Hi, our catalogue customers, mostly tank farms, works fire brigades and small truck builders, keep asking for a monitor they can aim without standing next to the fire. So I want a motorized fire water monitor with a jet and fog nozzle, about 300 a year, at no more than €1,900 each in parts and labour. Remember that we're a small stainless fittings shop: the gear hobber only feeds straight through, and one fitter assembles everything with ordinary hand tools.

It bolts to a DN100 PN16 riser (BS 4504, 220 mm flange, eight 18 mm holes on 180), where four M16 studs stand 52 mm above the face. The nozzle goes on by a 2.5 inch NH thread, so people can swap it. At 8 bar I need 1,200, 1,800 or 2,400 L/min, chosen by hand at the nozzle, and 50 m of throw. From the control box it should go from jet to a fog at least 100 degrees wide within 5 seconds. The waterway must take 12 bar. It has to cover a full turn sideways, and tilt from straight up to straight down past its own base. Half a turn may take 10 seconds, the whole tilt 20. Each axis must drive against 50 N m, for ice or a jet that pulls to one side.

Power is 24 V DC, 200 W continuous, through one cable from the control box we already sell. It lives outdoors and gets hosed down, so IP67 for everything electrical. If the power fails it must stay where it points, and someone must be able to aim it by hand. Two people lift it onto the riser: 28 kg at most. With the jet level, nothing may stand more than 570 mm above the riser's face, or our weather covers won't fit.

# The design

## What the water does to it

At 8 bar water leaves at about 40 m/s, so 40 L/s pushes back with 40 kg/s × 40 m/s = 1.6 kN. That load sizes nearly everything. Pressure adds thrust in each swivel: 0.8 MPa on a 66 mm seal is 2.7 kN.

If the jet misses an axis, its drive has to hold the recoil; 50 N m is used up by an offset of only 31 mm. The jet line should therefore cross both axes.

## Why the pipe runs round a U

The shortest pipe is one elbow, a tilt swivel and a second elbow. With 75 mm bends and our swivel length, that puts the jet 269 mm beside the pan axis: 1.6 kN × 0.269 m = 430 N m on the pan drive. It loses. A U carries the water out and back, so that the jet returns to the pan axis.

The U's slope decides the rest. Laid flat, it puts the tilt axis 316 mm up, and a nozzle that reaches 329 mm with its sleeve out would go below the riser's face. Upright, it brings the nozzle down on its own base and stands 588 mm high. At 30 degrees the tilt axis lies 130 mm ahead and 391 mm up. Aimed straight down, the sleeve is 106 mm wide where it passes the base's 136 mm limit ring, so the two axes need 68 + 53 = 121 mm between them; the mouth passes 10 mm over the studs.

The tube is 304, 65 mm outside. At the far end of its straight, recoil acts at 245 mm: 392 N m, taken wholly as bending, on a section modulus of 8.7 cm³ is 45 MPa. The 57 mm bore carries 40 L/s at 15.7 m/s, which costs pressure. A 76 mm tube would lose less, but would enlarge both swivels.

Elbows are mandrel-bent with 4 mm walls, since bending thins them. Loop flanges and limit rings are turned with weld necks and butt-welded. The rings get their seal faces and holes after welding.

## One swivel, used twice

The cost aim decides this: pan and tilt share housing, spigot, wheel and worm, so each is made 600 times a year.

Recoil rocks the pan swivel with up to 1.6 kN × 250 mm = 400 N m. Plain bushes 38 mm apart would take 10.5 kN each; at a friction of 0.1 they would drag about 87 N m, more than the drive has. Two rows of loose 6.35 mm steel balls, 40 and 39, roll instead. Fed in through ports, they also hold the swivel together.

The spigot is aluminium, for mass. Steel balls would dent it, so a 304 ring and a 304 nut carry the inner races and clamp the wheel between them. The housing is investment-cast in 304, because milling barrel and worm boss from one block would waste most of it; races and seats are then machined. These races are not heat-treated. Each swivel is rolled in on the bench to bed and work-harden them. The margin is small and not yet shown: the worst ball takes about 5 × 10.5 kN / 39 = 1.3 kN. Its contact pressure must be worked out before release; if that is too high, the races need a hardened steel, as heat treatment does not harden 304.

The water seal runs in the narrowest bore. A drained channel and a guard seal behind it keep leakage from the races.

## Turning, and staying put

Spur gearing would need a brake on each axis. A single-start worm on a 54-tooth bronze wheel holds by itself as long as friction stays above tan 4.1° = 0.07, and a handwheel on its shaft gives aiming by hand. I count on 40 % efficiency.

- Pan: 2.4 N m × 54 × 0.4 = 52 N m; 216 rpm / 54 gives 24 degrees a second.
- Tilt: 2.7 N m × 54 × 0.4 = 58 N m; 90 rpm gives 10 degrees a second. Seven kilograms of head and water, even at 200 mm, need 14 N m on top of the outside load.

Our hobber cuts no throat in the wheel, so contact starts as a point and the bronze must run in. A throated wheel would last longer at full load.

The operator sees the jet, so encoders would add cost for little. Two inductive switches on each axis look at bolts set in a ring of 24 holes. Slip rings for endless panning also cost too much; hard stops at ±182 degrees keep the cable from winding up, and tilt stops at ±91.

## Three flows from one nozzle

A baffle faces the barrel's flared mouth. A cross pin in its stem lies in one of three grooves and sets a ring gap of 625, 950 or 1,335 mm². With the water off, one presses the baffle in and turns it. A vaned straightener calms the water first.

A sleeve does the pattern: run out 20 mm it gathers a jet, and drawn back it frees a sheet that leaves at 60 degrees to the axis. A small motor, spur gears and an M8 screw push with 0.2 N m × 0.25 × 2π / 1.25 mm = 250 N. A rubber or polyurethane buffer at each end is meant to keep the screw from jamming.

Barrel, sleeve and spigots are turned from 6061 and anodised. They hold about 0.9 litre of metal; in steel they would add 4.8 kg and bring the monitor to nearly 30.

## Leads and bought parts

Gear motors, balls, bearings, switches, glands and connectors are bought. The trunk cable plugs into a box milled from solid, as 300 a year pay for no die. A board there hands its twelve cores on. All leads run outside the pipe; the nozzle's hangs slack across the tilt joint and unplugs.

## Building and servicing

The fitter welds and pressure-tests base, loop and outlet, then builds both swivels on the bench: race ring, wheel and nut onto the spigot, housing over them, balls, rolling in, stop screw, worm and motor. The swivels are then screwed to the pipes; where no key reaches, the screws have hexagon heads. The nozzle's coupling turns on balls, so the nozzle comes off without turning. Each housing has a grease nipple.

## Against the brief

- Riser flange and NH thread: met, 220 mm with eight 18 mm holes on 180, and 77.9 mm at 7.5 threads an inch.
- Flow: to be tested. I estimate 20.4, 30.2 and 40.3 L/s. The slim tube has its price: at the top setting a ring gap of 1,265 mm² would pass only 38.6 L/s, 3.5 % short of 40. Even 1,265 × 40 / 38.6 = 1,311 mm² would fall just short, as the tube's loss grows with the flow. The baffle's deepest groove is therefore 8.4 mm deep, for 1,335 mm². Flow divided by gap is 31.8 m/s at 950 mm² and 30.5 at 1,265, so about 30.2 here: 1,335 mm² × 30.2 m/s = 40.3 L/s. Before release a test nozzle must show the flow and the throw.
- 50 m throw and 100 degrees of fog: to be tested; the lip is cut for 120.
- Jet to fog: met at the motor's rated speed, 20 mm / 4.58 mm/s = 4.4 s of the 5.
- Full turn and straight up to straight down: the stops allow both, at ±182 and ±91 degrees. Under power this is open until the buyer says whether the present control box does two things: it lets the pan pass the first switch, which opens around 150 degrees, and remembers that side; and it runs each motor down over the last 4.5 degrees, where the end switch opens. On the lower stop the nozzle clears the studs by 9 mm and the limit ring by about 4, so nothing may be added there.
- Speed: met at rated torque for half a turn, 7.5 s of 10. The whole tilt is to be tested: 18 s, and about 0.5 for running down, leave 1.5 of the 20, and a load above rated torque slows it.
- 50 N m: pan to be tested, tilt missed at rated torque. Pan's 52 leave only 2 for bearings and seals; their drag must be worked out, and the motor enlarged to suit. Tilt's 58 must lift the head as well, up to 64 in all, which only its current limit of 70 covers. It needs a 90 rpm gear motor of over 64 / (54 × 0.4) = 3.0 N m, with its own bearing and seal drag on top.
- 12 bar: to be tested. The straight tube sees 12 MPa of hoop stress; the soft races are the doubt, and a first sample must show that they bed in.
- 24 V, one cable: met. 200 W continuous: not shown. All motors at rated load and 0.2 A for the switches draw 8 A or 192 W, and tilt's 64 N m make that about 199, which the drag of bearings and seals may push over 200; the currents must be measured. All three at their current limits draw 240 W briefly. Question to the buyer: may they?
- IP67: to be tested.
- Holding without power: to be tested under a shaking jet. Aiming by hand is provided for; its effort is to be tested.
- Release of the pattern screw from its buffers: to be tested.
- Ordinary hand tools: missed. Rolling in a swivel at a quarter over its working load, 500 N m, takes a loading fixture; the welds, the press fits and the pressure test need equipment of their own too. Question to the buyer: may the fitter have this equipment? Doing without the fixture would take hardened races, which cost more.
- 570 mm: met, 513 at the nozzle's actuator.
- 28 kg: met. My budget was 21.5 kg with studs and nuts; the pieces add up to about 25.
- €1,900: not costed; parts and hours must be added up before release. The shared swivel, plain switches and races without heat treatment serve it.

design.py (build123d, millimetres) builds the pieces and their assembly, and ends with product, the parts list, where each made piece names the folder of its shop programs. Its other words: bodies: what moves as one, the first standing still; joins: how the copies of a body hold; joints: a tree, each at 0 in the pose drawn; after: joints that move first; holds_by: the pair that keeps a setting, or hand, or load; flexible: thin and springy; stops: copies that meet at the end of a range; couples: gears, screws, belts and cables; followers: pushed along until they touch; springs: their two ends; cables: drawn only; order: each copy with the way it comes from, and how far; show: about six seconds of the product at work; stands: false if it is held, hung or bolted down; mounted: what a wall, door or bench holds; pushed: stays until it is moved on; part_of: the larger machine; carries: the load of its use; yearly: how many are made in a year; spec: the ratings, loads, sizes and flows of such a product; turn: leaves its place by turning; drives: what moves each axis; tools: tool points with their payload. Part 1 of 3:

FILE: design.py
"""Electric fire water monitor: DN100 inlet, 2.5 inch NH jet and fog nozzle, 24 V DC."""

import math

from build123d import *


# ---------------------------------------------------------------- axes and waterway
PAN_Z = 134  # top of the base's limit ring, where the pan swivel begins
LOOP_SLOPE = 30  # the U climbs forward at this angle
ELEVATION = 20
TUBE_D, BEND_R = 65, 75
TUBE_WALL, STRAIGHT_WALL = 4, 3  # the elbows start thicker, since they thin in the bend
BORE = TUBE_D - 2 * TUBE_WALL
WELD_NECK_D, WELD_NECK_L = 72, 4  # limit rings and loop flanges taper to the tube, and are butt-welded to it
SOCKET_D = 65.4  # the outlet nipple's weld socket
EDGE, HOLE_EDGE = 0.5, 0.3  # chamfers on the body's cut edges, and on the limit rings' open holes

# Inlet flange: BS 4504 DN100 PN16, raised face
FLANGE_D, FLANGE_T, FLANGE_BORE = 220, 20, 108
FLANGE_PCD, FLANGE_HOLE, FLANGE_HOLES = 180, 18, 8
RAISED_D, RAISED_H = 158, 3
STUD_L = 52  # the riser's M16 studs, as far as they stand out; aimed down with its sleeve run out, the nozzle passes 9 over them
GASKET_D, GASKET_BORE, GASKET_T, FLANGE_Z = 162, 115, 2, 1.6  # the gasket, free and squeezed
CONE_FOOT_D, CONE_TOP_D, CONE_WALL, CONE_SOCKET = 102, 74, 2, 3  # the wall doubles toward the neck, so that the casting feeds
BEAD_D, BEAD_H = 112, 3  # the blend round the cone's foot
RING_D, RING_T, RING_HUB_T = 136, 5, 8  # the rim carries the limit bolts, the hub pressure and recoil
RING_L = RING_HUB_T + WELD_NECK_L
LIMIT_PCD, LIMIT_HOLE, LIMIT_HOLES = 124, 6.6, 24
CONE_Z = FLANGE_Z + FLANGE_T - CONE_SOCKET
CONE_H = PAN_Z - RING_L - CONE_Z

# ---------------------------------------------------------------- swivel: z from the limit ring's face, worm behind (-x), motor on -y
HOUSING_D, HOUSING_FROM, HOUSING_TO = 100, 10.5, 96
RIM_D, RIM_T = 99, 10  # the spigot's black rim
SWIVEL_PCD, SWIVEL_SCREWS, SWIVEL_TAP = 86, 10, 11
DOWEL_D, DOWEL_L, DOWEL_ANGLE = 4, 8, 162  # one clocks each bolted joint
DOWEL_SEAT, DOWEL_HOLE, DOWEL_DEEP = DOWEL_D - 0.02, DOWEL_D + 0.1, 4.5
BIG_BORE, SMALL_BORE, STEP_Z, SMALL_BORE_TO = 85, 80, 53.5, 66.8
# Each seal runs in a narrower bore than those that it passes on its way in, so that no race, port or weep hole touches it
GUARD_BORE, GUARD_FROM, WATER_BORE, WATER_FROM, LEAD_IN = 68, 68.3, 66, 78.5, 2
LAND_PLAY, TIP_PLAY = 0.6, 0.8  # of the spigot in the bores, and of its tip, which recoil swings furthest: only the balls and the seals touch
BALL_D, RACE_R, RACE_SHIFT = 6.35, 3.23, 0.035  # each groove's centre lies beyond the balls': 0.08 of play across, 0.13 along
RACE_SET = 0.02  # each inner race lies so much nearer the wheel than its outer one, so that the two rows bear back to back
RACES = [(BIG_BORE, 24, 40), (SMALL_BORE, 62, 39)]  # pitch diameter, z, balls
# The steel balls run on stainless only: a ring under the wheel and a nut over it carry the inner races, and the nut takes the water's thrust
RACE_RING_BORE, RACE_RING_FROM = 74, 19.5
RACE_NUT_BORE, RACE_NUT_TO, RACE_NUT_FLATS, RACE_NUT_FLATS_L = 68, SMALL_BORE_TO - 0.5, 75, 4.5
RACE_THREAD, RACE_PITCH, RACE_THREAD_FROM, RACE_THREAD_TO = 70, 1, 54, 60  # M70 x 1
RACE_SEAT_PLAY = 0.06  # the hard anodise leaves 0.02 for the retaining compound
PORT_ANGLE = 50
DRAIN_FROM, WEEP_D, WEEP_ANGLE = 73, 3, -108  # a ring channel between water seal and guard seal, and its way out
WEEP_Z = DRAIN_FROM + WEEP_D / 2
SPIGOT_END, NECK_D, NECK_TO, NOSE_H = 85, 79, 13.5, 2
# The seals that slide are squeezed 18 to 20 %, which keeps them shut while recoil rocks the swivel, and are fitted with silicone grease
GREASE_GROOVE = (81.8, 15.5, 18.3)  # floor diameter, from, to
GUARD_GROOVE = (64.8, 69, 71.8)  # keeps leakage and rain from races and gears
WATER_GROOVE = (61.1, 79.3, 83.3)
FACE_GROOVE_D, FACE_GROOVE_W, FACE_GROOVE_DEEP = 71.5, 3.3, 2
POCKET_D, POCKET_W, POCKET_L, POCKET_DEEP = 84, 10.5, 17, 27  # cored out between the screws
KEY_W, KEY_L, KEY_DEEP, KEY_Z = 4, 20, 2.5, 41.5  # DIN 6885 A
WHEEL_BORE = 70
WHEEL_SEAT = WHEEL_BORE - RACE_SEAT_PLAY  # the thin rim is not stretched: it slides on like the races, the key drives it and the race nut clamps it
KEYWAY_TO = WHEEL_BORE / 2 + 1.7
LOOP_FLANGE_T, PILOT_L = 7, 10
PILOT_GROOVE = (61.8, -6.8, -3.5)

# Worm drive, 54 : 1, right-handed and self-locking; at this pressure angle two teeth or three always share the load
MODULE, WHEEL_TEETH, WHEEL_W, BACKLASH, PRESSURE_ANGLE = 1.5, 54, 14, 0.09, 14.5
WORM_PITCH_D, WORM_L, WORM_CORE = 21, 36, 14
LEAD_ANGLE = math.degrees(math.asin(MODULE / WORM_PITCH_D))
LEAD = math.pi * MODULE / math.cos(math.radians(LEAD_ANGLE))
WHEEL_PITCH_D = WHEEL_TEETH * LEAD / math.pi
WHEEL_D, WORM_D, WORM_ROOT = WHEEL_PITCH_D + 2 * MODULE, WORM_PITCH_D + 2 * MODULE, WORM_PITCH_D - 2.5 * MODULE
WORM_X, WORM_Z = -(WHEEL_PITCH_D + WORM_PITCH_D) / 2, 46
WHEEL_TO = WORM_Z + WHEEL_W / 2
HUB_D, HUB_FROM = 76, 30.5  # the wheel's hub

# Hard stops: a screw under the switch bracket meets a curved dog, whose tab lies in a notch of the wheel's hub. The tilt's tab fills the notch;
# the pan's floats in it, which gives a little more than the full turn.
PAN_STOP, TILT_STOP = 182, 91  # degrees either way from straight ahead
NOTCH_ANGLE, NOTCH_DEEP, PAN_TAB, TILT_TAB = 24, 5.5, 6, 23.7  # the angles are half widths
PAN_FLOAT = NOTCH_ANGLE - PAN_TAB
DOG_T, DOG_PLAY = 5, 0.2
STOP_Z, STOP_L, STOP_POINT_D, STOP_POINT_L = 34, 10, 5.5, 4
STOP_TIP = HUB_D / 2 + 0.6  # run in to the hub and backed off half a turn

# Along the worm: z from the mesh, toward the handwheel
BOSS_W, BOSS_END, BOSS_SCREWS = 42, 46, 31  # square boss, its end faces, pitch of its four screws
BEARING_BORE, BEARING_D, BEARING_W, BEARING_Z = 12, 28, 8, 36  # angular contact, 7001 B, face to face
WORM_BORE = BEARING_D - 0.005  # a light press, M7
JOINT_T, JOINT_GAP = 0.5, 0.4  # the drives' rubber gaskets, free and squeezed
# Cap and adapter are screwed down on hard shim gaskets, laid in flange sealant, whose thickness is chosen at assembly for 0.02 to 0.05 of end play
SHIM_T, WORM_END_PLAY = 0.4, 0.04
CAP_T, CAP_Z = 6, BOSS_END + SHIM_T
CAP_PILOT = CAP_Z - BEARING_Z - BEARING_W - WORM_END_PLAY / 2  # the pilots stop the outer rings, and don't clamp them
SHAFT_GROOVES = [(9.5, 48, 50), (9.5, -50, -48)]  # a seal in the cap, and one in the adapter that keeps the motor dry
KNOB_THREAD_FROM, KNOB_THREAD_TO, KNOB_Z = 55.5, 76, 60.5
KNOB_D, KNOB_H, KNOB_DOME, KNOB_HUB_D, KNOB_HUB_H, KNOB_LOBES = 48, 32, 3, 22, 18, 6
KNOB_FLAT, KNOB_FLAT_L, KNOB_SCREW_Z = 4, 10, 10  # for the knob's set screw
GREASE_SEAT = Location((WORM_X - 13, 0, WORM_Z + BOSS_W / 2), 180)  # the nipple looks backward, where a gun reaches it
GREASE_TAP, GREASE_WAY = 8, 17
TANG_T, TANG_PLAY, TANG_L, TANG_END = 5, 0.3, 9, -62  # the play takes up the motor's offset
ADAPTER_NECK, ADAPTER_L, ADAPTER_BORE, ADAPTER_SEAT = 20, 29, 24, 6
PLATE_W, PLATE_CORNER_D, PLATE_SCREWS = 60, 79, 49  # square flanges of adapter and motor head
HEAD_FLANGE_T, HEAD_FLOOR, HEAD_NECK_D, HEAD_NECK_TO, HEAD_L = 8, 11, 52, 23, 75
HEAD_BORE, HEAD_RECESS = 47.5, (52, -48, -29)  # room for the cores to turn and to run along the motor
HEAD_BAND_D, HEAD_BAND_FROM, GLAND_BOSS_W, HEAD_FLAT, HEAD_GLAND_Z = 58.6, -50, 20, 35, -37  # the gland stands on a boss
CAN_D, CAN_L, CAN_SEAL_D, CAN_THREAD = 58, 99, 54, 52  # M52 x 1
CAN_SLOT_L, CAN_SLOT_W, CAN_SLOT_DEEP = 24, 2.5, 1.5  # in its end, to screw it home by
CAN_GROOVE = (51, -HEAD_L - 4.3, -HEAD_L - 1.5)
COUPLING_D, COUPLING_L, COUPLING_SCREW_Z = 19, 29, 15
HEAD_Z = -CAP_Z - ADAPTER_L - JOINT_GAP
MOTOR_Z = HEAD_Z - HEAD_FLOOR
COUPLING_Z = MOTOR_Z + 4
# Gear motors: diameter, gearbox, motor, shaft, its length, flat's thickness and length, boss, its height, bolt circle, thread, its depth
MOTOR_42 = dict(d=42, gear=50, can=67, shaft=8, out=22, flat=7, cut=16, boss=25, boss_h=2.5, pcd=32, thread=4, deep=8)
PAN_MOTOR = {**MOTOR_42, "can": 85}  # the faster axis takes the longer motor
MOTOR_28 = dict(d=28, gear=27, can=38, shaft=6, out=16, flat=5.5, cut=12, boss=16, boss_h=2, pcd=22, thread=3, deep=5)

# Limit switches: on the bolts' circle, and two holes apart
SWITCH_ANGLE, SWITCH_Z, SWITCH_L = 360 / LIMIT_HOLES, 10.7, 46  # set by their nuts, 1.5 above the bolts' heads
SADDLE_X, SADDLE_W, SADDLE_Z, SADDLE_H, SHELF_X, SHELF_T, NUT_ROOM_D = 53, 52, 26, 32, 70, 6, 20.5
SADDLE_SCREWS = (43, 51)
# Holes that carry the limit bolts. A switch opens 4.5 degrees before the middle of a head, and the axis runs down over that angle.
# Tilt, and pan in a sector: an open switch blocks its own direction. Pan set for the full turn, as here: one switch opens alone at 150 degrees and
# names the side, which the controller stores; both open at 180, and that side is blocked. The hard stops keep the trunk cable from ever winding further.
PAN_LIMITS, TILT_LIMITS = [(angle, -angle) for angle in (180 - SWITCH_ANGLE, 90 + SWITCH_ANGLE)]

# ---------------------------------------------------------------- loop and outlet
TILT_Y = -RING_L - BEND_R  # face of the outlet's limit ring; it brings the jet line onto the pan axis
LOOP_START = HOUSING_TO + LOOP_FLANGE_T + WELD_NECK_L
LOOP_Z = PAN_Z + LOOP_START + BEND_R
LOOP_Y = TILT_Y - LOOP_START
LOOP_TUBE_L = -LOOP_Y - BEND_R
TILT_X = 2 * BEND_R * math.cos(math.radians(LOOP_SLOPE))
TILT_Z = LOOP_Z + 2 * BEND_R * math.sin(math.radians(LOOP_SLOPE))
OUTLET_LEAD = 3  # the straight that enters the nipple
NH_D, NH_PITCH = 77.9, 25.4 / 7.5  # 2.5 inch NH, NFPA 1963
NIPPLE_D, NIPPLE_SOCKET, NIPPLE_NECK, NIPPLE_L = 72, 2, 9, 34
NOZZLE_X = BEND_R + 15

# ---------------------------------------------------------------- nozzle: z along the jet from the coupling's rear, x up
COUPLER_D, COUPLER_L, LUG_D, LUG_W, LUG_L, LUGS = 88, 53.7, 99, 10, 30, 3
WASHER_D, WASHER_BORE, WASHER_T, WASHER_SEAT = 79, 64, 3, 24.5
# The coupling swivels on balls, as a hose's does: the nozzle is held with its actuator uppermost while the coupling draws the barrel's nose onto the gasket
NOSE_D, SWIVEL_Z, SWIVEL_BALL_D, SWIVEL_RACE_R, SWIVEL_SHIFT, SWIVEL_BALLS, SWIVEL_PLUG_L = 76, 42, 4.76, 2.5, 0.075, 48, 4
BODY_SEAT_D, BRACKET_FROM, BRACKET_TO, COLLAR_D, SLEEVE_FROM = 80, 54, 92, 88, 110
SET_SCREW_Z = (BRACKET_FROM + BRACKET_TO) / 2
SET_GROOVE = (BODY_SEAT_D - 2.5, SET_SCREW_Z - 2.6, SET_SCREW_Z + 2.6)  # the case's set screw stands in it and takes the actuator's thrust
SLIDE_D, WAIST_D, WAIST_FROM, LIP_Z = 84, 68, 146, 207
BODY_BORE, BODY_RELIEF, THROAT_D, FOG_ANGLE = 64, 64.6, 50, 60  # the straightener drops through the relief onto its seat
SLIDE_GROOVE = (80.5, 199.5, 202.3)  # one greased wiper, which holds no pressure
FOG_SLOPE = 0.5 / math.tan(math.radians(FOG_ANGLE))  # rise of the lip's cone for each mm of diameter
THROAT_Z = LIP_Z - (SLIDE_D - 2 - THROAT_D) * FOG_SLOPE  # where the lip's cone would meet the throat
FLARE_D, FLARE_ANGLE, FLARE_R = 59, 35, 20  # the throat turns outward on a radius, which the water follows as far as the metering edge
FLARE_TO = THROAT_Z + (FLARE_D - THROAT_D) * FOG_SLOPE
FLARE_Z = FLARE_TO - (FLARE_D - THROAT_D) / 2 / math.tan(math.radians(FLARE_ANGLE))
VANES, VANE_T, VANES_L, VANES_TO, VANES_HUB, VANES_HOLE, VANES_RIM = 6, 2.5, 24, 138, 20, 10.2, 60
STEM_D, STEM_END = 12, 221
BAFFLE_D, BAFFLE_FROM, BAFFLE_TO, BAFFLE_HUB = 62, 172, 219, 18
BAFFLE_LIFT = 8.9  # off its seat at 40 L/s
DIAL_DEPTHS, DIAL_L = (8.4, 5.7, 3.5), 25  # grooves for 40, 30 and 20 L/s at 8 bar: gaps of 1,335, 950 and 625 mm2
PIN_D, PIN_L = 5, 24  # it holds the baffle against 2 kN of water
PIN_GROUND, PIN_HOLE = PIN_D + 0.006, PIN_D - 0.02  # m6, pressed into an undersize reamed hole
PIN_Z = BAFFLE_TO - DIAL_DEPTHS[0] + PIN_D / 2
DIAL_POINT = PIN_D / 2 * (math.sqrt(2) - 1)  # the flanks of a groove meet so far under its floor
SPRING_D, SPRING_WIRE, SPRING_COILS, SPRING_FREE = 16, 1.6, 7, 44
SLEEVE_REAR_D, SLEEVE_FRONT_D, SLEEVE_TO, STROKE = 96, 109, 219, 20
TEETH, TOOTH_GAP, TEETH_BORE, TEETH_FLOOR = 30, 5, 98, 211.5  # the sheet runs off the cone between the teeth
BUMPER_D, BUMPER_GROOVE = 116, (104, 191, 209)
# A buffer at each end of the stroke takes up the motor's run-on, so that the lead screw does not jam
SLEEVE_BUFFER_BORE, SLEEVE_BUFFER_T, SLEEVE_BUFFER_ROOM = 83, 3, 91  # fog end: an O-ring at the barrel's collar, under the sleeve
ROD_BUFFER_D, ROD_BUFFER_L, ROD_BUFFER_ROOM = 16, 6, 16.8  # jet end: polyurethane tube, 98 Shore A, at the step in the rod guide

# Pattern actuator
SCREW_X, SPUR_MODULE, SPUR_TEETH, SPUR_W, SPUR_L, SPUR_HUB = 67, 1, 33, 8, 12.4, 12
SPUR_BACKLASH = 0.1
PINION_X = SCREW_X + SPUR_MODULE * SPUR_TEETH
CASE_W, CASE_R, CASE_SCREWS, BRACKET_RING_D = 44, 6, 32, 90
COVER_T, GEAR_ROOM_D, GEAR_FLOOR, ACTUATOR_MOTOR_Z = 8, 37, 67, 71
MOTOR_ROOM_D, HOOD_BORE, HOOD_L, HOOD_SOCKET_Z, HOOD_RIB = 32, 29, 74, 60, 8
HOOD_GROOVE_D, HOOD_GROOVE_W, HOOD_GROOVE_DEEP = 35.5, 2, 1.2
THRUST_Z, THRUST_BORE, THRUST_D, THRUST_W = 70, 8, 19, 6  # two angular contact bearings 719/8, one on each side of the screw's collar
THRUST_COLLAR_D, THRUST_COLLAR_L = 11, 3
COLLAR_FROM = THRUST_Z + THRUST_W
COLLAR_TO = COLLAR_FROM + THRUST_COLLAR_L
THRUST_TO = COLLAR_TO + THRUST_W
TAIL_D, TAIL_W = 16, 5  # bearing 625, stainless with rubbing seals
TAIL_DEEP = TAIL_W + 0.2  # the spare depth keeps all thrust off it
TAIL_RELIEF_D, TAIL_RELIEF_DEEP = 11, TAIL_DEEP + 0.4  # clear of its inner ring
OVERRIDE_BORE, OVERRIDE_LEAD_IN = 6.5, 0.4  # behind the bearing a greased O-ring on the lead screw seals the cover
LEAD_SCREW_D, LEAD_SCREW_PITCH, LEAD_SCREW_FROM, LEAD_SCREW_TO = 8, 1.25, 39.5, 118
ROD_D, ROD_FROM, ROD_EYE_T, ROD_EYE_L, ROD_THREAD_L = 12, 88, 8, 18, 32
ROD_HEAD_D, ROD_HEAD_L = 16, 4  # its head ends the stroke against the buffer in the guide
ROD_GROOVE, ROD_LAND = (9.4, 37, 39), ROD_D - 0.2
GUIDE_D, GUIDE_TO, GUIDE_FLATS, GUIDE_FLATS_L = 20, 150, 18, 8  # M20 x 1 at its foot, run in until the thrust bearings have no play, and locked
GUIDE_STEP, GUIDE_THREAD_FROM = ROD_FROM + ROD_HEAD_L + STROKE + ROD_BUFFER_L, THRUST_TO + 1.5
POST_Z, POST_D, POST_SEAT = 172, 15, 51
WAIST_TO = POST_Z + STROKE + 4.5  # clear of the post's screw

# Cable ties: strap width, strap thickness, head along the strap, across it and outward
LONG_TIE, SHORT_TIE = (3.6, 1.2, 6.4, 6.2, 4.6), (2.5, 1, 5, 4.7, 3.6)
MOTOR_LEAD_D, SWITCH_LEAD_D = 4.5, 4
MOTOR_GLAND_THREAD, BOX_GLAND_THREAD = 9, 5  # each lines its hole to the end

# ---------------------------------------------------------------- junction box: z out of its opening, y up
BOX_L, BOX_H, BOX_DEEP, BOX_WALL, BOX_FLOOR, BOX_R = 115, 62, 48, 4, 3, 6
BOX_X, BOX_Z = -72, PAN_Z + 146
BOX_SCREWS = (BOX_L - 2 * BOX_R, BOX_H - 2 * BOX_R)
LID_T, LID_GASKET_T, LID_GAP = 7, 1.5, 1.25
LEDGE_X, LEDGE_Z = 36, 10
TOP_GLANDS, BOTTOM_GLANDS, GLAND_Z, SOCKET_Z = (24, 0, -24), (36, 12, -12, -36), 33, 32
BOARD_L, BOARD_H, BOARD_T, BOARD_SCREWS = 88, 46, 1.6, (81, 22)
MOTOR_PLUGS, SWITCH_PLUGS = [(x, 13.5) for x in TOP_GLANDS], [(x, -14.5) for x in (30, 10, -10, -30)]  # on the board
TRUNK_PLUGS = [(-22, -1), (6, -1)]  # motor cores, switch cores
STAND_T, STAND_R, STAND_BORE = 4, 4, 75  # sheet bracket under the box
STAND_FRONT, STAND_FOOT_W, STAND_WINDOW = -28, 70, (85, 38)
STAND_Z = PAN_Z + HOUSING_TO + LOOP_FLANGE_T
STAND_TOP = BOX_Z + BOX_H / 2 - STAND_Z

UP = (Align.CENTER, Align.CENTER, Align.MIN)
DOWN = (Align.CENTER, Align.CENTER, Align.MAX)

# ---------------------------------------------------------------- turned outlines: (diameter, z), z rising
FLANGE_OUT = [(RAISED_D - 2 * EDGE, 0), (RAISED_D, EDGE), (RAISED_D, RAISED_H), (FLANGE_D - 1, RAISED_H), (FLANGE_D, RAISED_H + 0.5), (FLANGE_D, FLANGE_T - 1),
              (FLANGE_D - 2, FLANGE_T), (BEAD_D, FLANGE_T), (BEAD_D - 2 * BEAD_H, FLANGE_T + BEAD_H)]
FLANGE_IN = [(FLANGE_BORE + 2, 0), (FLANGE_BORE, 1), (FLANGE_BORE, 8), (CONE_FOOT_D - 2 * CONE_WALL, FLANGE_T - CONE_SOCKET - 2),
             (CONE_FOOT_D - 2 * CONE_WALL, FLANGE_T - CONE_SOCKET), (CONE_FOOT_D + 0.6, FLANGE_T - CONE_SOCKET), (CONE_FOOT_D + 0.6, FLANGE_T + BEAD_H)]
CONE_OUT = [(CONE_FOOT_D, 0), (CONE_FOOT_D, 8), (CONE_TOP_D, CONE_H - 13), (TUBE_D, CONE_H - 7), (TUBE_D, CONE_H)]
CONE_IN = [(CONE_FOOT_D - 2 * CONE_WALL, 0), (CONE_FOOT_D - 2 * CONE_WALL, 7.5), (CONE_TOP_D - 2 * TUBE_WALL, CONE_H - 15), (BORE, CONE_H - 8), (BORE, CONE_H)]
RING_PILOT_D, RING_PILOT_L = TUBE_D + 0.1, NOSE_H + 0.3
RING_OUT = [(TUBE_D, -RING_L), (WELD_NECK_D, -RING_HUB_T), (RIM_D, -RING_HUB_T), (RIM_D + 6, -RING_T), (RING_D - 1, -RING_T), (RING_D, 0.5 - RING_T),
            (RING_D, -EDGE), (RING_D - 2 * EDGE, 0)]
RING_IN = [(BORE, -RING_L), (BORE, -RING_PILOT_L), (RING_PILOT_D, -RING_PILOT_L), (RING_PILOT_D, -0.4), (RING_PILOT_D + 0.8, 0)]
RACE_RING_SEAT, RACE_NUT_SEAT = RACE_RING_BORE - RACE_SEAT_PLAY, RACE_NUT_BORE - RACE_SEAT_PLAY
RACE_SEAT_TO = HUB_FROM - 0.3  # the wheel's hub stops on the race ring, and clamps it
SPIGOT_OUT = [(TUBE_D - 1, -NOSE_H), (TUBE_D, 0.5 - NOSE_H), (TUBE_D, 0), (RIM_D - 1, 0), (RIM_D, 0.5), (RIM_D, RIM_T), (BIG_BORE - LAND_PLAY, RIM_T),
              (BIG_BORE - LAND_PLAY, RACE_RING_FROM), (RACE_RING_SEAT, RACE_RING_FROM), (RACE_RING_SEAT, RACE_SEAT_TO - 0.5), (RACE_RING_SEAT - 1, RACE_SEAT_TO),
              (WHEEL_SEAT, RACE_SEAT_TO), (WHEEL_SEAT, WHEEL_TO - 0.5), (RACE_THREAD, RACE_THREAD_FROM), (RACE_THREAD, RACE_THREAD_TO - 1),
              (RACE_NUT_SEAT, RACE_THREAD_TO), (RACE_NUT_SEAT, RACE_NUT_TO), (GUARD_BORE - LAND_PLAY, RACE_NUT_TO + 1),
              (GUARD_BORE - LAND_PLAY, DRAIN_FROM), (WATER_BORE - TIP_PLAY, DRAIN_FROM), (WATER_BORE - TIP_PLAY, SPIGOT_END - 1), (WATER_BORE - 2, SPIGOT_END)]
SPIGOT_IN = [(BORE + 1, -NOSE_H), (BORE, 0.5 - NOSE_H), (BORE, SPIGOT_END)]
SPIGOT_NECK, SPIGOT_RELIEF = (NECK_D, RIM_T, NECK_TO), (RACE_THREAD - 1.4, WHEEL_TO - 0.5, RACE_THREAD_FROM)
RACE_RING_OUT, RACE_NUT_OUT = [[(d - 0.6, start), (d, start + 0.3), (d, end - 0.3), (d - 0.6, end)]
                               for d, start, end in ((BIG_BORE - LAND_PLAY, RACE_RING_FROM, HUB_FROM), (SMALL_BORE - LAND_PLAY, WHEEL_TO, RACE_NUT_TO))]
RACE_RING_IN = [(RACE_RING_BORE + 1, RACE_RING_FROM), (RACE_RING_BORE, RACE_RING_FROM + 0.5), (RACE_RING_BORE, HUB_FROM)]
RACE_NUT_RELIEF = (RACE_THREAD + 0.3, RACE_THREAD_TO - 1.5, RACE_THREAD_TO + 0.5)
RACE_NUT_IN = [(RACE_THREAD + 1, WHEEL_TO), (RACE_THREAD, WHEEL_TO + 0.5), (RACE_THREAD, RACE_NUT_RELIEF[2]), (RACE_NUT_BORE, RACE_NUT_RELIEF[2]), (RACE_NUT_BORE, RACE_NUT_TO)]
HUB_END = HUB_FROM - WORM_Z
WHEEL_IN = [(WHEEL_BORE + 1, HUB_END), (WHEEL_BORE, HUB_END + 0.5), (WHEEL_BORE, WHEEL_W / 2)]
HOUSING_OUT = [(HOUSING_D - 2 * EDGE, HOUSING_FROM), (HOUSING_D, HOUSING_FROM + EDGE), (HOUSING_D, HOUSING_TO - EDGE), (HOUSING_D - 2 * EDGE, HOUSING_TO)]
HOUSING_IN = [(BIG_BORE + 1.2, HOUSING_FROM), (BIG_BORE, HOUSING_FROM + 1.5), (BIG_BORE, STEP_Z), (SMALL_BORE + 1.6, STEP_Z), (SMALL_BORE, STEP_Z + LEAD_IN),
              (SMALL_BORE, SMALL_BORE_TO), (GUARD_BORE + 1.6, SMALL_BORE_TO), (GUARD_BORE, GUARD_FROM), (GUARD_BORE, WATER_FROM - LEAD_IN), (WATER_BORE, WATER_FROM),
              (WATER_BORE, HOUSING_TO - LEAD_IN), (WATER_BORE + 1.6, HOUSING_TO)]
LOOP_FLANGE_L = LOOP_FLANGE_T + WELD_NECK_L
LOOP_FLANGE_OUT = [(WATER_BORE - 1.1, -PILOT_L), (WATER_BORE - 0.1, 1 - PILOT_L), (WATER_BORE - 0.1, 0), (RIM_D - 1, 0), (RIM_D, 0.5),
                   (RIM_D, LOOP_FLANGE_T - 0.5), (RIM_D - 1, LOOP_FLANGE_T), (WELD_NECK_D, LOOP_FLANGE_T), (TUBE_D, LOOP_FLANGE_L)]
LOOP_FLANGE_IN = [(BORE, -PILOT_L), (BORE, LOOP_FLANGE_L)]
SEAT_D, JOURNAL_D, SEAT_TO = BEARING_BORE + 0.007, BEARING_BORE - 0.2, BEARING_Z + BEARING_W
WORM_OUT = [(JOURNAL_D - 1, TANG_END), (JOURNAL_D, TANG_END + 0.5), (JOURNAL_D, -SEAT_TO - 0.5), (SEAT_D, -SEAT_TO), (SEAT_D, -BEARING_Z), (WORM_CORE, -BEARING_Z),
            (WORM_CORE, -WORM_L / 2), (WORM_D, 3 - WORM_L / 2), (WORM_D, WORM_L / 2 - 3), (WORM_CORE, WORM_L / 2), (WORM_CORE, BEARING_Z), (SEAT_D, BEARING_Z),
            (SEAT_D, SEAT_TO), (JOURNAL_D, SEAT_TO + 0.5), (JOURNAL_D, 52.5), (JOURNAL_D - 1, 53), (10, 53), (10, KNOB_THREAD_TO - 1), (8, KNOB_THREAD_TO)]
KNOB_RELIEF = (8, 53, KNOB_THREAD_FROM)
COUPLING_OUT = [(COUPLING_D - 1, 0), (COUPLING_D, 0.8), (COUPLING_D, COUPLING_L - 0.5), (COUPLING_D - 1, COUPLING_L)]
HEAD_OUT = [(CAN_THREAD - 1.4, -HEAD_L - 16), (CAN_THREAD, -HEAD_L - 15.3), (CAN_THREAD, -HEAD_L - 6), (CAN_SEAL_D - 0.1, -HEAD_L - 6), (CAN_SEAL_D - 0.1, -HEAD_L),
            (CAN_D - 1, -HEAD_L), (CAN_D, 0.5 - HEAD_L), (CAN_D, -HEAD_FLANGE_T), (PLATE_CORNER_D, -HEAD_FLANGE_T), (PLATE_CORNER_D, 0),
            (ADAPTER_BORE - 0.1, 0), (ADAPTER_BORE - 0.1, 2.5), (ADAPTER_BORE - 1.1, 3)]
HEAD_IN = [(HEAD_BORE, -HEAD_L - 16), (HEAD_BORE, -HEAD_NECK_TO - 4), (43, -HEAD_NECK_TO - 1.5), (43, -HEAD_FLOOR), (MOTOR_42["boss"] + 0.1, -HEAD_FLOOR),
           (MOTOR_42["boss"] + 0.1, 3 - HEAD_FLOOR), (20, 3 - HEAD_FLOOR), (20, 2.2), (20.8, 3)]
HEAD_NECK, HEAD_RELIEF = (HEAD_NECK_D, -HEAD_NECK_TO, -HEAD_FLANGE_T), (CAN_THREAD - 1.4, -HEAD_L - 8, -HEAD_L - 6)
CAN_OUT = [(CAN_D - 3, -CAN_L), (CAN_D, 1.5 - CAN_L), (CAN_D, -0.5), (CAN_D - 1, 0)]
CAN_IN = [(CAN_THREAD - 1, 4 - CAN_L), (CAN_THREAD - 1, -19), (CAN_THREAD, -19), (CAN_THREAD, -6.5), (CAN_SEAL_D, -6.5), (CAN_SEAL_D, -1), (CAN_SEAL_D + 0.8, 0)]
HEAD_SEAM = (CAN_D - 0.8, -62, -60.9)
CAN_SEAMS = [(CAN_D - 0.8, z, z + 1.1) for z in (-9, 5 - CAN_L)]
NIPPLE_OUT = [(NIPPLE_D - 1, -NIPPLE_SOCKET), (NIPPLE_D, 0.5 - NIPPLE_SOCKET), (NIPPLE_D, NIPPLE_NECK), (NH_D, NIPPLE_NECK + 3), (NH_D, NIPPLE_L - 2.5), (NH_D - 5, NIPPLE_L)]
NIPPLE_IN = [(SOCKET_D, -NIPPLE_SOCKET), (SOCKET_D, 0), (BORE, 0), (BORE, 2), (WASHER_BORE, 12), (WASHER_BORE, NIPPLE_L)]
COUPLER_OUT = [(LUG_D - 4, 0), (LUG_D, 2), (LUG_D, LUG_L - 4), (COUPLER_D, LUG_L), (COUPLER_D, COUPLER_L - 0.8), (COUPLER_D - 1.6, COUPLER_L)]
WASHER_RECESS = (WASHER_D + 1, WASHER_SEAT - 5.5, WASHER_SEAT + 0.8)  # the gasket bears on the barrel alone
COUPLER_IN = [(NH_D + 1, 0), (NH_D, 0.5), (NH_D, WASHER_RECESS[2]), (NOSE_D, WASHER_RECESS[2]), (NOSE_D, COUPLER_L - 0.6), (NOSE_D + 1.2, COUPLER_L)]
COUPLER_SEAM = (COUPLER_D - 0.8, LUG_L + 1.5, LUG_L + 2.6)
BARREL_OUT = [(NOSE_D - 1.2, WASHER_SEAT), (NOSE_D - 0.2, WASHER_SEAT + 0.5), (NOSE_D - 0.2, BRACKET_FROM + 0.5),
              (BODY_SEAT_D - 1.1, BRACKET_FROM + 0.5), (BODY_SEAT_D - 0.1, BRACKET_FROM + 1), (BODY_SEAT_D - 0.1, BRACKET_TO), (COLLAR_D, BRACKET_TO), (COLLAR_D, SLEEVE_FROM),
              (SLIDE_D - 0.2, SLEEVE_FROM), (SLIDE_D - 0.2, LIP_Z - 0.5), (SLIDE_D - 1, LIP_Z)]
BARREL_IN = [(BODY_RELIEF + 1, WASHER_SEAT), (BODY_RELIEF, WASHER_SEAT + 1), (BODY_RELIEF, VANES_TO - VANES_L), (BODY_BORE, VANES_TO - VANES_L + 2), (BODY_BORE, VANES_TO),
             (VANES_RIM, VANES_TO), (THROAT_D, VANES_TO + 28), (THROAT_D, FLARE_Z), (FLARE_D, FLARE_TO), (SLIDE_D - 2, LIP_Z)]
WAIST = (WAIST_D, WAIST_FROM, WAIST_TO)
VANES_OUT = [(BODY_BORE + 0.05, -VANES_L), (BODY_BORE + 0.05, -1), (BODY_BORE - 1, 0)]
STEM_OUT = [(8, -VANES_L - 14), (10, -VANES_L - 13), (10, 0), (STEM_D - 0.1, 0), (STEM_D - 0.1, STEM_END - VANES_TO - 1), (STEM_D - 2, STEM_END - VANES_TO)]
BAFFLE_CONE = THROAT_Z + BAFFLE_LIFT - BAFFLE_TO - THROAT_D * FOG_SLOPE  # apex of the baffle's back
BAFFLE_OUT = [(BAFFLE_HUB, BAFFLE_FROM - BAFFLE_TO), (BAFFLE_HUB, BAFFLE_CONE + BAFFLE_HUB * FOG_SLOPE), (BAFFLE_D, BAFFLE_CONE + BAFFLE_D * FOG_SLOPE),
              (BAFFLE_D, -2.5), (BAFFLE_D - 5, 0)]
SLEEVE_OUT = [(SLEEVE_REAR_D - 2, SLEEVE_FROM), (SLEEVE_REAR_D, SLEEVE_FROM + 1), (SLEEVE_REAR_D, SLEEVE_FROM + 14), (SLEEVE_FRONT_D, BUMPER_GROOVE[1] - 3),
              (SLEEVE_FRONT_D, SLEEVE_TO - 3), (SLEEVE_FRONT_D - 5, SLEEVE_TO)]
SLEEVE_STEP = SLEEVE_FROM + SLEEVE_BUFFER_T
SLEEVE_IN = [(SLEEVE_BUFFER_ROOM, SLEEVE_FROM), (SLEEVE_BUFFER_ROOM, SLEEVE_STEP), (SLIDE_D + 1.6, SLEEVE_STEP), (SLIDE_D, SLEEVE_STEP + 2), (SLIDE_D, LIP_Z),
             (TEETH_BORE, LIP_Z + (TEETH_BORE - SLIDE_D) * FOG_SLOPE), (TEETH_BORE, SLEEVE_TO)]
COVER_FROM = BRACKET_FROM - JOINT_GAP - COVER_T
THRUST_SEAT, TAIL_JOURNAL, TAIL_SEAT = THRUST_BORE + 0.005, 5.005, TAIL_D - 0.005  # k5, k5 and M7
LEAD_SCREW_OUT = [(4, LEAD_SCREW_FROM), (5, LEAD_SCREW_FROM + 0.5), (5, COVER_FROM), (TAIL_JOURNAL, COVER_FROM + 0.5), (TAIL_JOURNAL, COVER_FROM + TAIL_W),
                  (5.95, COVER_FROM + TAIL_W), (5.95, GEAR_FLOOR), (THRUST_BORE - 0.4, GEAR_FLOOR), (THRUST_BORE - 0.4, THRUST_Z - 0.5), (THRUST_SEAT, THRUST_Z),
                  (THRUST_SEAT, COLLAR_FROM), (THRUST_COLLAR_D, COLLAR_FROM), (THRUST_COLLAR_D, COLLAR_TO), (THRUST_SEAT, COLLAR_TO), (THRUST_SEAT, THRUST_TO),
                  (LEAD_SCREW_D, THRUST_TO + 1), (LEAD_SCREW_D, LEAD_SCREW_TO - 0.8), (LEAD_SCREW_D - 1.6, LEAD_SCREW_TO)]
LEAD_SCREW_RELIEFS = [(3.9, COVER_FROM - 0.8, COVER_FROM + 0.8), (6.3, THRUST_TO, THRUST_TO + 2)]
OVERRIDE_GROOVE = (4, COVER_FROM + TAIL_W + 0.8, COVER_FROM + TAIL_W + 2.8)
ROD_L = POST_Z + ROD_EYE_L / 2 - ROD_FROM
ROD_OUT = [(ROD_HEAD_D - 1.2, 0), (ROD_HEAD_D - 0.2, 0.5), (ROD_HEAD_D - 0.2, ROD_HEAD_L), (ROD_LAND, ROD_HEAD_L), (ROD_LAND, ROD_L - 0.5), (ROD_LAND - 1, ROD_L)]
GUIDE_OUT = [(THRUST_D - 0.4, THRUST_TO), (THRUST_D - 0.4, GUIDE_THREAD_FROM), (GUIDE_D, GUIDE_THREAD_FROM + 0.7), (GUIDE_D, GUIDE_TO - 1), (GUIDE_D - 2, GUIDE_TO)]
GUIDE_IN = [(ROD_BUFFER_ROOM, THRUST_TO), (ROD_BUFFER_ROOM, GUIDE_STEP), (ROD_D + 0.7, GUIDE_STEP), (ROD_D, GUIDE_STEP + 1), (ROD_D, GUIDE_TO)]
POST_L = SCREW_X - ROD_EYE_T / 2 - POST_SEAT
POST_OUT = [(POST_D, 0), (POST_D, POST_L - 4), (POST_D - 4, POST_L)]
SPUR_D = SPUR_MODULE * (SPUR_TEETH + 2)
SPUR_OUT = [(SPUR_D, 0), (SPUR_D, SPUR_W), (SPUR_HUB, SPUR_W), (SPUR_HUB, SPUR_L)]
CASE_HOLES = [(x, y) for x in (SCREW_X - CASE_SCREWS / 2, PINION_X - CASE_SCREWS / 2, PINION_X + CASE_SCREWS / 2) for y in (-CASE_SCREWS / 2, CASE_SCREWS / 2)]


# ---------------------------------------------------------------- sketches that several pieces share
def polar(r, angle):
    return r * math.cos(math.radians(angle)), r * math.sin(math.radians(angle))


def circle_of(d, count, start=0):
    return [polar(d / 2, start + 360 * k / count) for k in range(count)]


def corners(w, h):
    return [(-w / 2, -h / 2), (w / 2, -h / 2), (w / 2, h / 2), (-w / 2, h / 2)]


def half_section(outside, inside=None):
    """Half of a turned piece's section, from outlines of (diameter, z)."""
    inside = inside or [(0, outside[0][1]), (0, outside[-1][1])]
    with BuildSketch(Plane.XZ) as section:
        Polygon(*[(d / 2, z) for d, z in outside + inside[::-1]], align=None)
    return section.sketch


def groove_section(groove, lip):
    """A square groove from its floor to the diameter lip."""
    floor, start, end = groove
    return half_section([(max(floor, lip), start), (max(floor, lip), end)], [(min(floor, lip), start), (min(floor, lip), end)])


def sector(d, angle):
    """A slice of a disc that reaches the angle on both sides of -x."""
    with BuildSketch() as piece:
        Polygon((0, 0), *[polar(d, 180 + turn) for turn in (-angle, 0, angle)], align=None)
        Circle(d / 2, mode=Mode.INTERSECT)
    return piece.sketch


def gear_outline(module, teeth, backlash, helix=0, angle=20):
    """Involute teeth, one of them on +x."""
    slant = math.cos(math.radians(helix))
    pitch, pressure = module * teeth / slant / 2, math.atan(math.tan(math.radians(angle)) / slant)
    base, tip, root = pitch * math.cos(pressure), pitch + module, pitch - 1.25 * module
    involute = lambda a: math.tan(a) - a
    half = lambda r: math.degrees(math.pi / 2 / teeth - backlash / 2 / pitch + involute(pressure) - involute(math.acos(min(base / r, 1))))
    with BuildSketch() as outline:
        with BuildLine():
            for k in range(teeth):
                at, step = 360 * k / teeth, 360 / teeth
                ThreePointArc(*[polar(r, at - half(r)) for r in (root, pitch, tip)])
                ThreePointArc(polar(tip, at - half(tip)), polar(tip, at), polar(tip, at + half(tip)))
                ThreePointArc(*[polar(r, at + half(r)) for r in (tip, pitch, root)])
                Line(polar(root, at + half(root)), polar(root, at + step - half(root)))
        make_face()
    return outline.sketch


def boss_outline():
    with BuildSketch() as outline:
        RectangleRounded(BOSS_W, BOSS_W, 3)
    return outline.sketch


def motor_plate():
    with BuildSketch() as plate:
        Rectangle(PLATE_W, PLATE_W)
        Circle(PLATE_CORNER_D / 2, mode=Mode.INTERSECT)
    return plate.sketch


def box_outline():
    with BuildSketch() as outline:
        RectangleRounded(BOX_L, BOX_H, BOX_R)
    return outline.sketch


def box_well():
    """The room under the board, between its two ledges."""
    with BuildSketch() as well:
        RectangleRounded(2 * LEDGE_X, BOX_H - 2 * BOX_WALL, 8)
    return well.sketch


def box_opening():
    """The junction box's room, between its four screw posts."""
    with BuildSketch() as room:
        Rectangle(BOX_L - 2 * BOX_WALL, BOX_H - 2 * BOX_WALL)
        chamfer(room.vertices(), 11.5)
        fillet(room.vertices(), 8)
    return room.sketch


def radial(angle, r, z):
    """A place on a round piece, its z pointing outward."""
    return Plane((*polar(r, angle), z), x_dir=(0, 0, 1), z_dir=(*polar(1, angle), 0)).location


def drilled(d, depth):
    """A blind hole down from z = 0, with the drill's point."""
    with BuildPart() as hole:
        revolve(half_section([(0, -depth - 0.3 * d), (d, -depth), (d, 0)], [(0, 0)]), Axis.Z)
    return hole.part


DOWEL_AT = polar(SWIVEL_PCD / 2, DOWEL_ANGLE)
SWITCH_SPOTS = [polar(LIMIT_PCD / 2, side * SWITCH_ANGLE) for side in (-1, 1)]


# ---------------------------------------------------------------- base
def make_flange_gasket():
    with BuildPart() as gasket:
        Cylinder(GASKET_D / 2, GASKET_T, align=UP)
        Hole(GASKET_BORE / 2)
    return gasket.part


def make_inlet_flange():
    with BuildPart() as flange:
        revolve(half_section(FLANGE_OUT, FLANGE_IN), Axis.Z)
        with PolarLocations(FLANGE_PCD / 2, FLANGE_HOLES, 180 / FLANGE_HOLES):
            Hole(FLANGE_HOLE / 2)
        chamfer(flange.edges(Select.LAST).filter_by(GeomType.CIRCLE), EDGE)
    return flange.part


def cone_section(outline):
    """The cone's outside or its bore, with blended shoulders."""
    with BuildSketch(Plane.XZ) as section:
        Polygon((0, outline[0][1]), *[(d / 2, z) for d, z in outline], (0, outline[-1][1]), align=None)
        fillet([v for v in section.vertices() if 1 < v.Y < CONE_H - 1], 8)
    return section.sketch


def make_inlet_cone():
    with BuildPart() as cone:
        revolve(cone_section(CONE_OUT), Axis.Z)
        revolve(cone_section(CONE_IN), Axis.Z, mode=Mode.SUBTRACT)
    return cone.part


def make_limit_ring():
    with BuildPart() as ring:
        revolve(half_section(RING_OUT, RING_IN), Axis.Z)
        with PolarLocations(SWIVEL_PCD / 2, SWIVEL_SCREWS):
            Hole(5.5 / 2)
        with PolarLocations(LIMIT_PCD / 2, LIMIT_HOLES):
            Hole(LIMIT_HOLE / 2)
        chamfer(ring.edges(Select.LAST).filter_by(GeomType.CIRCLE), HOLE_EDGE)
        add(Pos(DOWEL_AT) * drilled(DOWEL_HOLE, DOWEL_DEEP), mode=Mode.SUBTRACT)
    return ring.part

# ---------------------------------------------------------------- swivel
def make_spigot():
    with BuildPart() as spigot:
        revolve(half_section(SPIGOT_OUT, SPIGOT_IN), Axis.Z)
        for groove in (SPIGOT_NECK, GREASE_GROOVE, SPIGOT_RELIEF, GUARD_GROOVE, WATER_GROOVE):
            revolve(groove_section(groove, RIM_D + 2), Axis.Z, mode=Mode.SUBTRACT)
        revolve(groove_section((FACE_GROOVE_D - FACE_GROOVE_W, 0, FACE_GROOVE_DEEP), FACE_GROOVE_D + FACE_GROOVE_W), Axis.Z, mode=Mode.SUBTRACT)
        with PolarLocations(SWIVEL_PCD / 2, SWIVEL_SCREWS):
            Cylinder(5 / 2, RIM_T, align=UP, mode=Mode.SUBTRACT)
        with Locations(DOWEL_AT):
            Cylinder(DOWEL_SEAT / 2, DOWEL_DEEP, align=UP, mode=Mode.SUBTRACT)
        with BuildSketch(radial(0, WHEEL_BORE / 2 - KEY_DEEP, KEY_Z)):
            SlotOverall(KEY_L, KEY_W)
        extrude(amount=KEY_W, mode=Mode.SUBTRACT)
    return spigot.part


def make_race_ring():
    d, z, _ = RACES[0]
    with BuildPart() as ring:
        revolve(half_section(RACE_RING_OUT, RACE_RING_IN), Axis.Z)
        with Locations((0, 0, z + RACE_SET)):
            Torus(d / 2 + RACE_SHIFT, RACE_R, mode=Mode.SUBTRACT)
    return ring.part


def make_race_nut():
    d, z, _ = RACES[1]
    with BuildPart() as nut:
        revolve(half_section(RACE_NUT_OUT, RACE_NUT_IN), Axis.Z)
        revolve(groove_section(RACE_NUT_RELIEF, RACE_NUT_BORE - 1), Axis.Z, mode=Mode.SUBTRACT)
        with Locations((0, 0, z - RACE_SET)):
            Torus(d / 2 + RACE_SHIFT, RACE_R, mode=Mode.SUBTRACT)
        with Locations((0, RACE_NUT_FLATS / 2 + 5, WHEEL_TO), (0, -RACE_NUT_FLATS / 2 - 5, WHEEL_TO)):
            Box(d, 10, RACE_NUT_FLATS_L, align=UP, mode=Mode.SUBTRACT)
    return nut.part


def make_worm_wheel():
    # The shop's hob cuts no throat: it goes straight through at the lead angle, and the bronze is run in on the polished worm
    twist = math.degrees(WHEEL_W * math.tan(math.radians(LEAD_ANGLE)) / (WHEEL_PITCH_D / 2))
    face = Location((0, 0, -WHEEL_W / 2), -twist / 2) * gear_outline(MODULE, WHEEL_TEETH, BACKLASH, LEAD_ANGLE, PRESSURE_ANGLE).face()
    with BuildPart() as wheel:
        add(Solid.extrude_linear_with_rotation(face, (0, 0, -WHEEL_W / 2), (0, 0, WHEEL_W), twist))
        with Locations((0, 0, HUB_END)):
            Cylinder(HUB_D / 2, -HUB_END - WHEEL_W / 2, align=UP)
        revolve(half_section(WHEEL_IN), Axis.Z, mode=Mode.SUBTRACT)
        extrude(Pos(0, 0, HUB_END) * sector(WHEEL_D, NOTCH_ANGLE), NOTCH_DEEP, dir=(0, 0, 1), mode=Mode.SUBTRACT)
        Box(KEYWAY_TO, KEY_W, 4 * WHEEL_W, align=(Align.MIN, Align.CENTER, Align.CENTER), mode=Mode.SUBTRACT)
    return wheel.part


def stop_dog(reach, tab):
    """Its ends lie flat on the stop screw's point when this stands at the angle reach from its middle."""
    with BuildPart() as dog:
        with BuildSketch():
            add(sector(BIG_BORE - 2 * DOG_PLAY, reach))
            Circle(HUB_D / 2 + DOG_PLAY, mode=Mode.SUBTRACT)
            for side in (1, -1):
                Rectangle(BIG_BORE, STOP_POINT_D, rotation=side * reach, mode=Mode.SUBTRACT)
            add(sector(HUB_D + 2, tab))
            Circle(WHEEL_BORE / 2 + DOG_PLAY, mode=Mode.SUBTRACT)
        extrude(amount=DOG_T)
    return dog.part


def make_pan_dog():
    return stop_dog(180 + PAN_FLOAT - PAN_STOP, PAN_TAB)


def make_tilt_dog():
    return stop_dog(180 - TILT_STOP, TILT_TAB)


def housing_body(stock=0):
    """Barrel and worm boss as cast, with stock on the four end faces."""
    with BuildPart() as body:
        with Locations((0, 0, HOUSING_FROM - stock)):
            Cylinder(HOUSING_D / 2, HOUSING_TO - HOUSING_FROM + 2 * stock, align=UP)
        with BuildSketch(Plane.XZ):
            with Locations((WORM_X, WORM_Z)):
                add(boss_outline())
        extrude(amount=BOSS_END + stock, both=True)
        fillet(body.edges(Select.NEW), 1.5)
    return body.part


def housing_pockets():
    with BuildPart() as pockets:
        with BuildSketch(Plane.XY.offset(HOUSING_TO - POCKET_DEEP)):
            with PolarLocations(POCKET_D / 2, SWIVEL_SCREWS - 1, DOWEL_ANGLE + 360 / SWIVEL_SCREWS, 360 - 360 / SWIVEL_SCREWS):  # none at the dowel
                SlotOverall(POCKET_L, POCKET_W, rotation=90)
        extrude(amount=POCKET_DEEP + 5)
        fillet(pockets.edges().group_by(Axis.Z)[0], 1.5)
    return pockets.part


def make_swivel_housing():
    with BuildPart() as housing:
        add(housing_body())
        for axis in (Axis.Z, Axis.Y):  # the ends of barrel and boss
            ends = housing.faces().filter_by(axis).sort_by(axis)
            chamfer(ends[0].edges() + ends[-1].edges(), EDGE)
        add(housing_pockets(), mode=Mode.SUBTRACT)
        revolve(half_section(HOUSING_IN), Axis.Z, mode=Mode.SUBTRACT)
        for d, z, _ in RACES:
            with Locations((0, 0, z)):
                Torus(d / 2 - RACE_SHIFT, RACE_R, mode=Mode.SUBTRACT)
            with Locations(radial(PORT_ANGLE, d / 2 - 2, z)):  # the balls are fed in here
                Cylinder(8 / 2, HOUSING_D / 2, align=UP, mode=Mode.SUBTRACT)
        for end in (1, -1):
            with Locations(Plane((WORM_X, end * BOSS_END, WORM_Z), z_dir=(0, end, 0))):
                CounterSinkHole(WORM_BORE / 2, BEARING_D / 2 + 0.5, BOSS_END + 1, 90)
                with GridLocations(BOSS_SCREWS, BOSS_SCREWS, 2, 2):
                    Hole(4 / 2, 8)
        with Locations((0, 0, HOUSING_TO)):
            with PolarLocations(SWIVEL_PCD / 2, SWIVEL_SCREWS):
                Hole(5 / 2, SWIVEL_TAP)
        add(Pos(*DOWEL_AT, HOUSING_TO) * drilled(DOWEL_SEAT, DOWEL_DEEP), mode=Mode.SUBTRACT)
        with Locations(radial(0, HOUSING_D / 2, STOP_Z)):
            Hole(8 / 2, 10)
        with Locations(*[radial(0, HOUSING_D / 2, z) for z in SADDLE_SCREWS]):
            Hole(4 / 2, 10)
        with Locations(GREASE_SEAT):
            Hole(6 / 2, GREASE_TAP)
        add(GREASE_SEAT * drilled(5, GREASE_WAY), mode=Mode.SUBTRACT)
        with Locations(radial(WEEP_ANGLE, HOUSING_D / 2, WEEP_Z)):  # what passes the water seal drains here, ahead of the guard seal
            Hole(WEEP_D / 2, 18)
    return housing.part


def make_loop_flange():
    with BuildPart() as flange:
        revolve(half_section(LOOP_FLANGE_OUT, LOOP_FLANGE_IN), Axis.Z)
        revolve(groove_section(PILOT_GROOVE, RIM_D), Axis.Z, mode=Mode.SUBTRACT)
        with PolarLocations(SWIVEL_PCD / 2, SWIVEL_SCREWS):
            Hole(5.5 / 2)
        add(Pos(DOWEL_AT) * FLIP * drilled(DOWEL_HOLE, DOWEL_DEEP), mode=Mode.SUBTRACT)
    return flange.part


def worm_gap(d):
    """Width of the worm's groove along its axis at a diameter."""
    return LEAD / 2 + (d - WORM_PITCH_D) * math.tan(math.radians(PRESSURE_ANGLE))


def make_worm_shaft():
    with BuildPart() as turn:  # one turn of the groove, which faces the wheel (+y) at z = 0
        with BuildLine() as path:
            Helix(LEAD, LEAD, WORM_PITCH_D / 2)
        with BuildSketch(Plane.XZ):
            Polygon(*[(d / 2, side * worm_gap(d) / 2) for d, side in ((WORM_ROOT, -1), (WORM_D + 1, -1), (WORM_D + 1, 1), (WORM_ROOT, 1))], align=None)
        sweep(path=path.line, is_frenet=True)
    with BuildPart() as shaft:
        revolve(half_section(WORM_OUT), Axis.Z)
        for k in range(-5, 5):
            add(turn.part.moved(Location((0, 0, k * LEAD), 90)), mode=Mode.SUBTRACT)
        for groove in (*SHAFT_GROOVES, KNOB_RELIEF):
            revolve(groove_section(groove, WORM_CORE), Axis.Z, mode=Mode.SUBTRACT)
        with Locations((0, TANG_T / 2 + 5, TANG_END), (0, -TANG_T / 2 - 5, TANG_END)):
            Box(WORM_CORE, 10, TANG_L, align=UP, mode=Mode.SUBTRACT)
        with Locations((KNOB_FLAT + 5, 0, KNOB_THREAD_TO)):
            Box(10, 10, KNOB_FLAT_L, align=DOWN, mode=Mode.SUBTRACT)
    return shaft.part


def make_boss_gasket():
    with BuildPart() as gasket:
        extrude(boss_outline(), SHIM_T)
        Hole(BEARING_D / 2 + 0.1)
        with GridLocations(BOSS_SCREWS, BOSS_SCREWS, 2, 2):
            Hole(4.5 / 2)
    return gasket.part


def make_head_gasket():
    with BuildPart() as gasket:
        extrude(motor_plate(), JOINT_T)
        Hole(ADAPTER_BORE / 2 + 0.25)
        with GridLocations(PLATE_SCREWS, PLATE_SCREWS, 2, 2):
            Hole(5.5 / 2)
    return gasket.part


def make_bearing_cap():
    with BuildPart() as cap:
        extrude(boss_outline(), CAP_T)
        Cylinder(BEARING_D / 2 - 0.05, CAP_PILOT, align=DOWN)
        Cylinder(ADAPTER_BORE / 2, CAP_PILOT, align=DOWN, mode=Mode.SUBTRACT)  # only the outer ring is held
        with Locations(Plane.XY.reverse()):
            CounterSinkHole(BEARING_BORE / 2, BEARING_BORE / 2 + 0.5, CAP_T, 90)
        with GridLocations(BOSS_SCREWS, BOSS_SCREWS, 2, 2):
            Hole(4.5 / 2)
    return cap.part


def make_motor_adapter():
    with BuildPart() as adapter:
        extrude(boss_outline(), -ADAPTER_NECK)
        extrude(Pos(0, 0, -ADAPTER_L) * motor_plate(), ADAPTER_L - ADAPTER_NECK)
        Cylinder(BEARING_D / 2 - 0.05, CAP_PILOT, align=UP)
        Cylinder(ADAPTER_BORE / 2, CAP_PILOT, align=UP, mode=Mode.SUBTRACT)  # only the outer ring is held
        CounterSinkHole(BEARING_BORE / 2, BEARING_BORE / 2 + 0.5, ADAPTER_SEAT, 90)
        with Locations(Plane.XY.offset(-ADAPTER_L).reverse()):
            CounterSinkHole(ADAPTER_BORE / 2, ADAPTER_BORE / 2 + 0.5, ADAPTER_L - ADAPTER_SEAT, 90)
            with GridLocations(BOSS_SCREWS, BOSS_SCREWS, 2, 2):
                CounterBoreHole(4.5 / 2, 8 / 2, ADAPTER_L - ADAPTER_SEAT)
            with GridLocations(PLATE_SCREWS, PLATE_SCREWS, 2, 2):
                Hole(5 / 2)
    return adapter.part


def make_motor_coupling():
    with BuildPart() as coupling:
        revolve(half_section(COUPLING_OUT), Axis.Z)
        Hole(MOTOR_42["shaft"] / 2 + 0.01)
        with Locations((0, 0, COUPLING_L)):  # slot for the worm's tang
            Box(COUPLING_D + 2, TANG_T + TANG_PLAY, TANG_L, align=DOWN, mode=Mode.SUBTRACT)
        with Locations(radial(0, 0, COUPLING_SCREW_Z)):
            Cylinder(5 / 2, COUPLING_D, align=UP, mode=Mode.SUBTRACT)
    return coupling.part


def gland_boss():
    with BuildSketch() as outline:
        Circle(HEAD_BAND_D / 2)
        Rectangle(HEAD_FLAT, GLAND_BOSS_W, align=(Align.MIN, Align.CENTER))
        fillet([v for v in outline.vertices() if 0 < v.X < HEAD_BAND_D / 2 - 1], 7.2)
    return outline.sketch


def make_motor_head():
    with BuildPart() as head:
        revolve(half_section(HEAD_OUT), Axis.Z)
        Box(PLATE_W, PLATE_W, 4 * HEAD_L, mode=Mode.INTERSECT)
        for groove in (HEAD_NECK, HEAD_RELIEF, HEAD_SEAM, CAN_GROOVE):
            revolve(groove_section(groove, CAN_D + 2), Axis.Z, mode=Mode.SUBTRACT)
        extrude(Pos(0, 0, HEAD_BAND_FROM) * gland_boss(), -HEAD_NECK_TO - HEAD_BAND_FROM)
        revolve(half_section(HEAD_IN), Axis.Z, mode=Mode.SUBTRACT)
        revolve(groove_section(HEAD_RECESS, HEAD_BORE - 2), Axis.Z, mode=Mode.SUBTRACT)
        with GridLocations(PLATE_SCREWS, PLATE_SCREWS, 2, 2):
            Hole(5.5 / 2, HEAD_FLANGE_T)
        with PolarLocations(MOTOR_42["pcd"] / 2, 4, 45):
            CounterBoreHole(4.5 / 2, 7.5 / 2, HEAD_FLOOR - 6, HEAD_FLOOR)
        with Locations(radial(0, HEAD_FLAT, HEAD_GLAND_Z)):
            Hole(12 / 2, 12)
    return head.part


def make_motor_can():
    with BuildPart() as can:
        revolve(half_section(CAN_OUT), Axis.Z)
        revolve(half_section(CAN_IN), Axis.Z, mode=Mode.SUBTRACT)
        for seam in CAN_SEAMS:
            revolve(groove_section(seam, CAN_D + 2), Axis.Z, mode=Mode.SUBTRACT)
        with BuildSketch(Plane.XY.offset(-CAN_L)):
            SlotOverall(CAN_SLOT_L, CAN_SLOT_W)
        extrude(amount=CAN_SLOT_DEEP, mode=Mode.SUBTRACT)
    return can.part


def bracket_outline(front):
    """The switch bracket from the housing's barrel out to x = front."""
    with BuildSketch() as outline:
        with Locations((HOUSING_D / 4, 0)):
            Rectangle(front - HOUSING_D / 4, SADDLE_W, align=(Align.MIN, Align.CENTER))
        if front > SADDLE_X:
            fillet(outline.vertices().group_by(Axis.X)[-1], 5)
        Circle(HOUSING_D / 2, mode=Mode.SUBTRACT)
    return outline.sketch
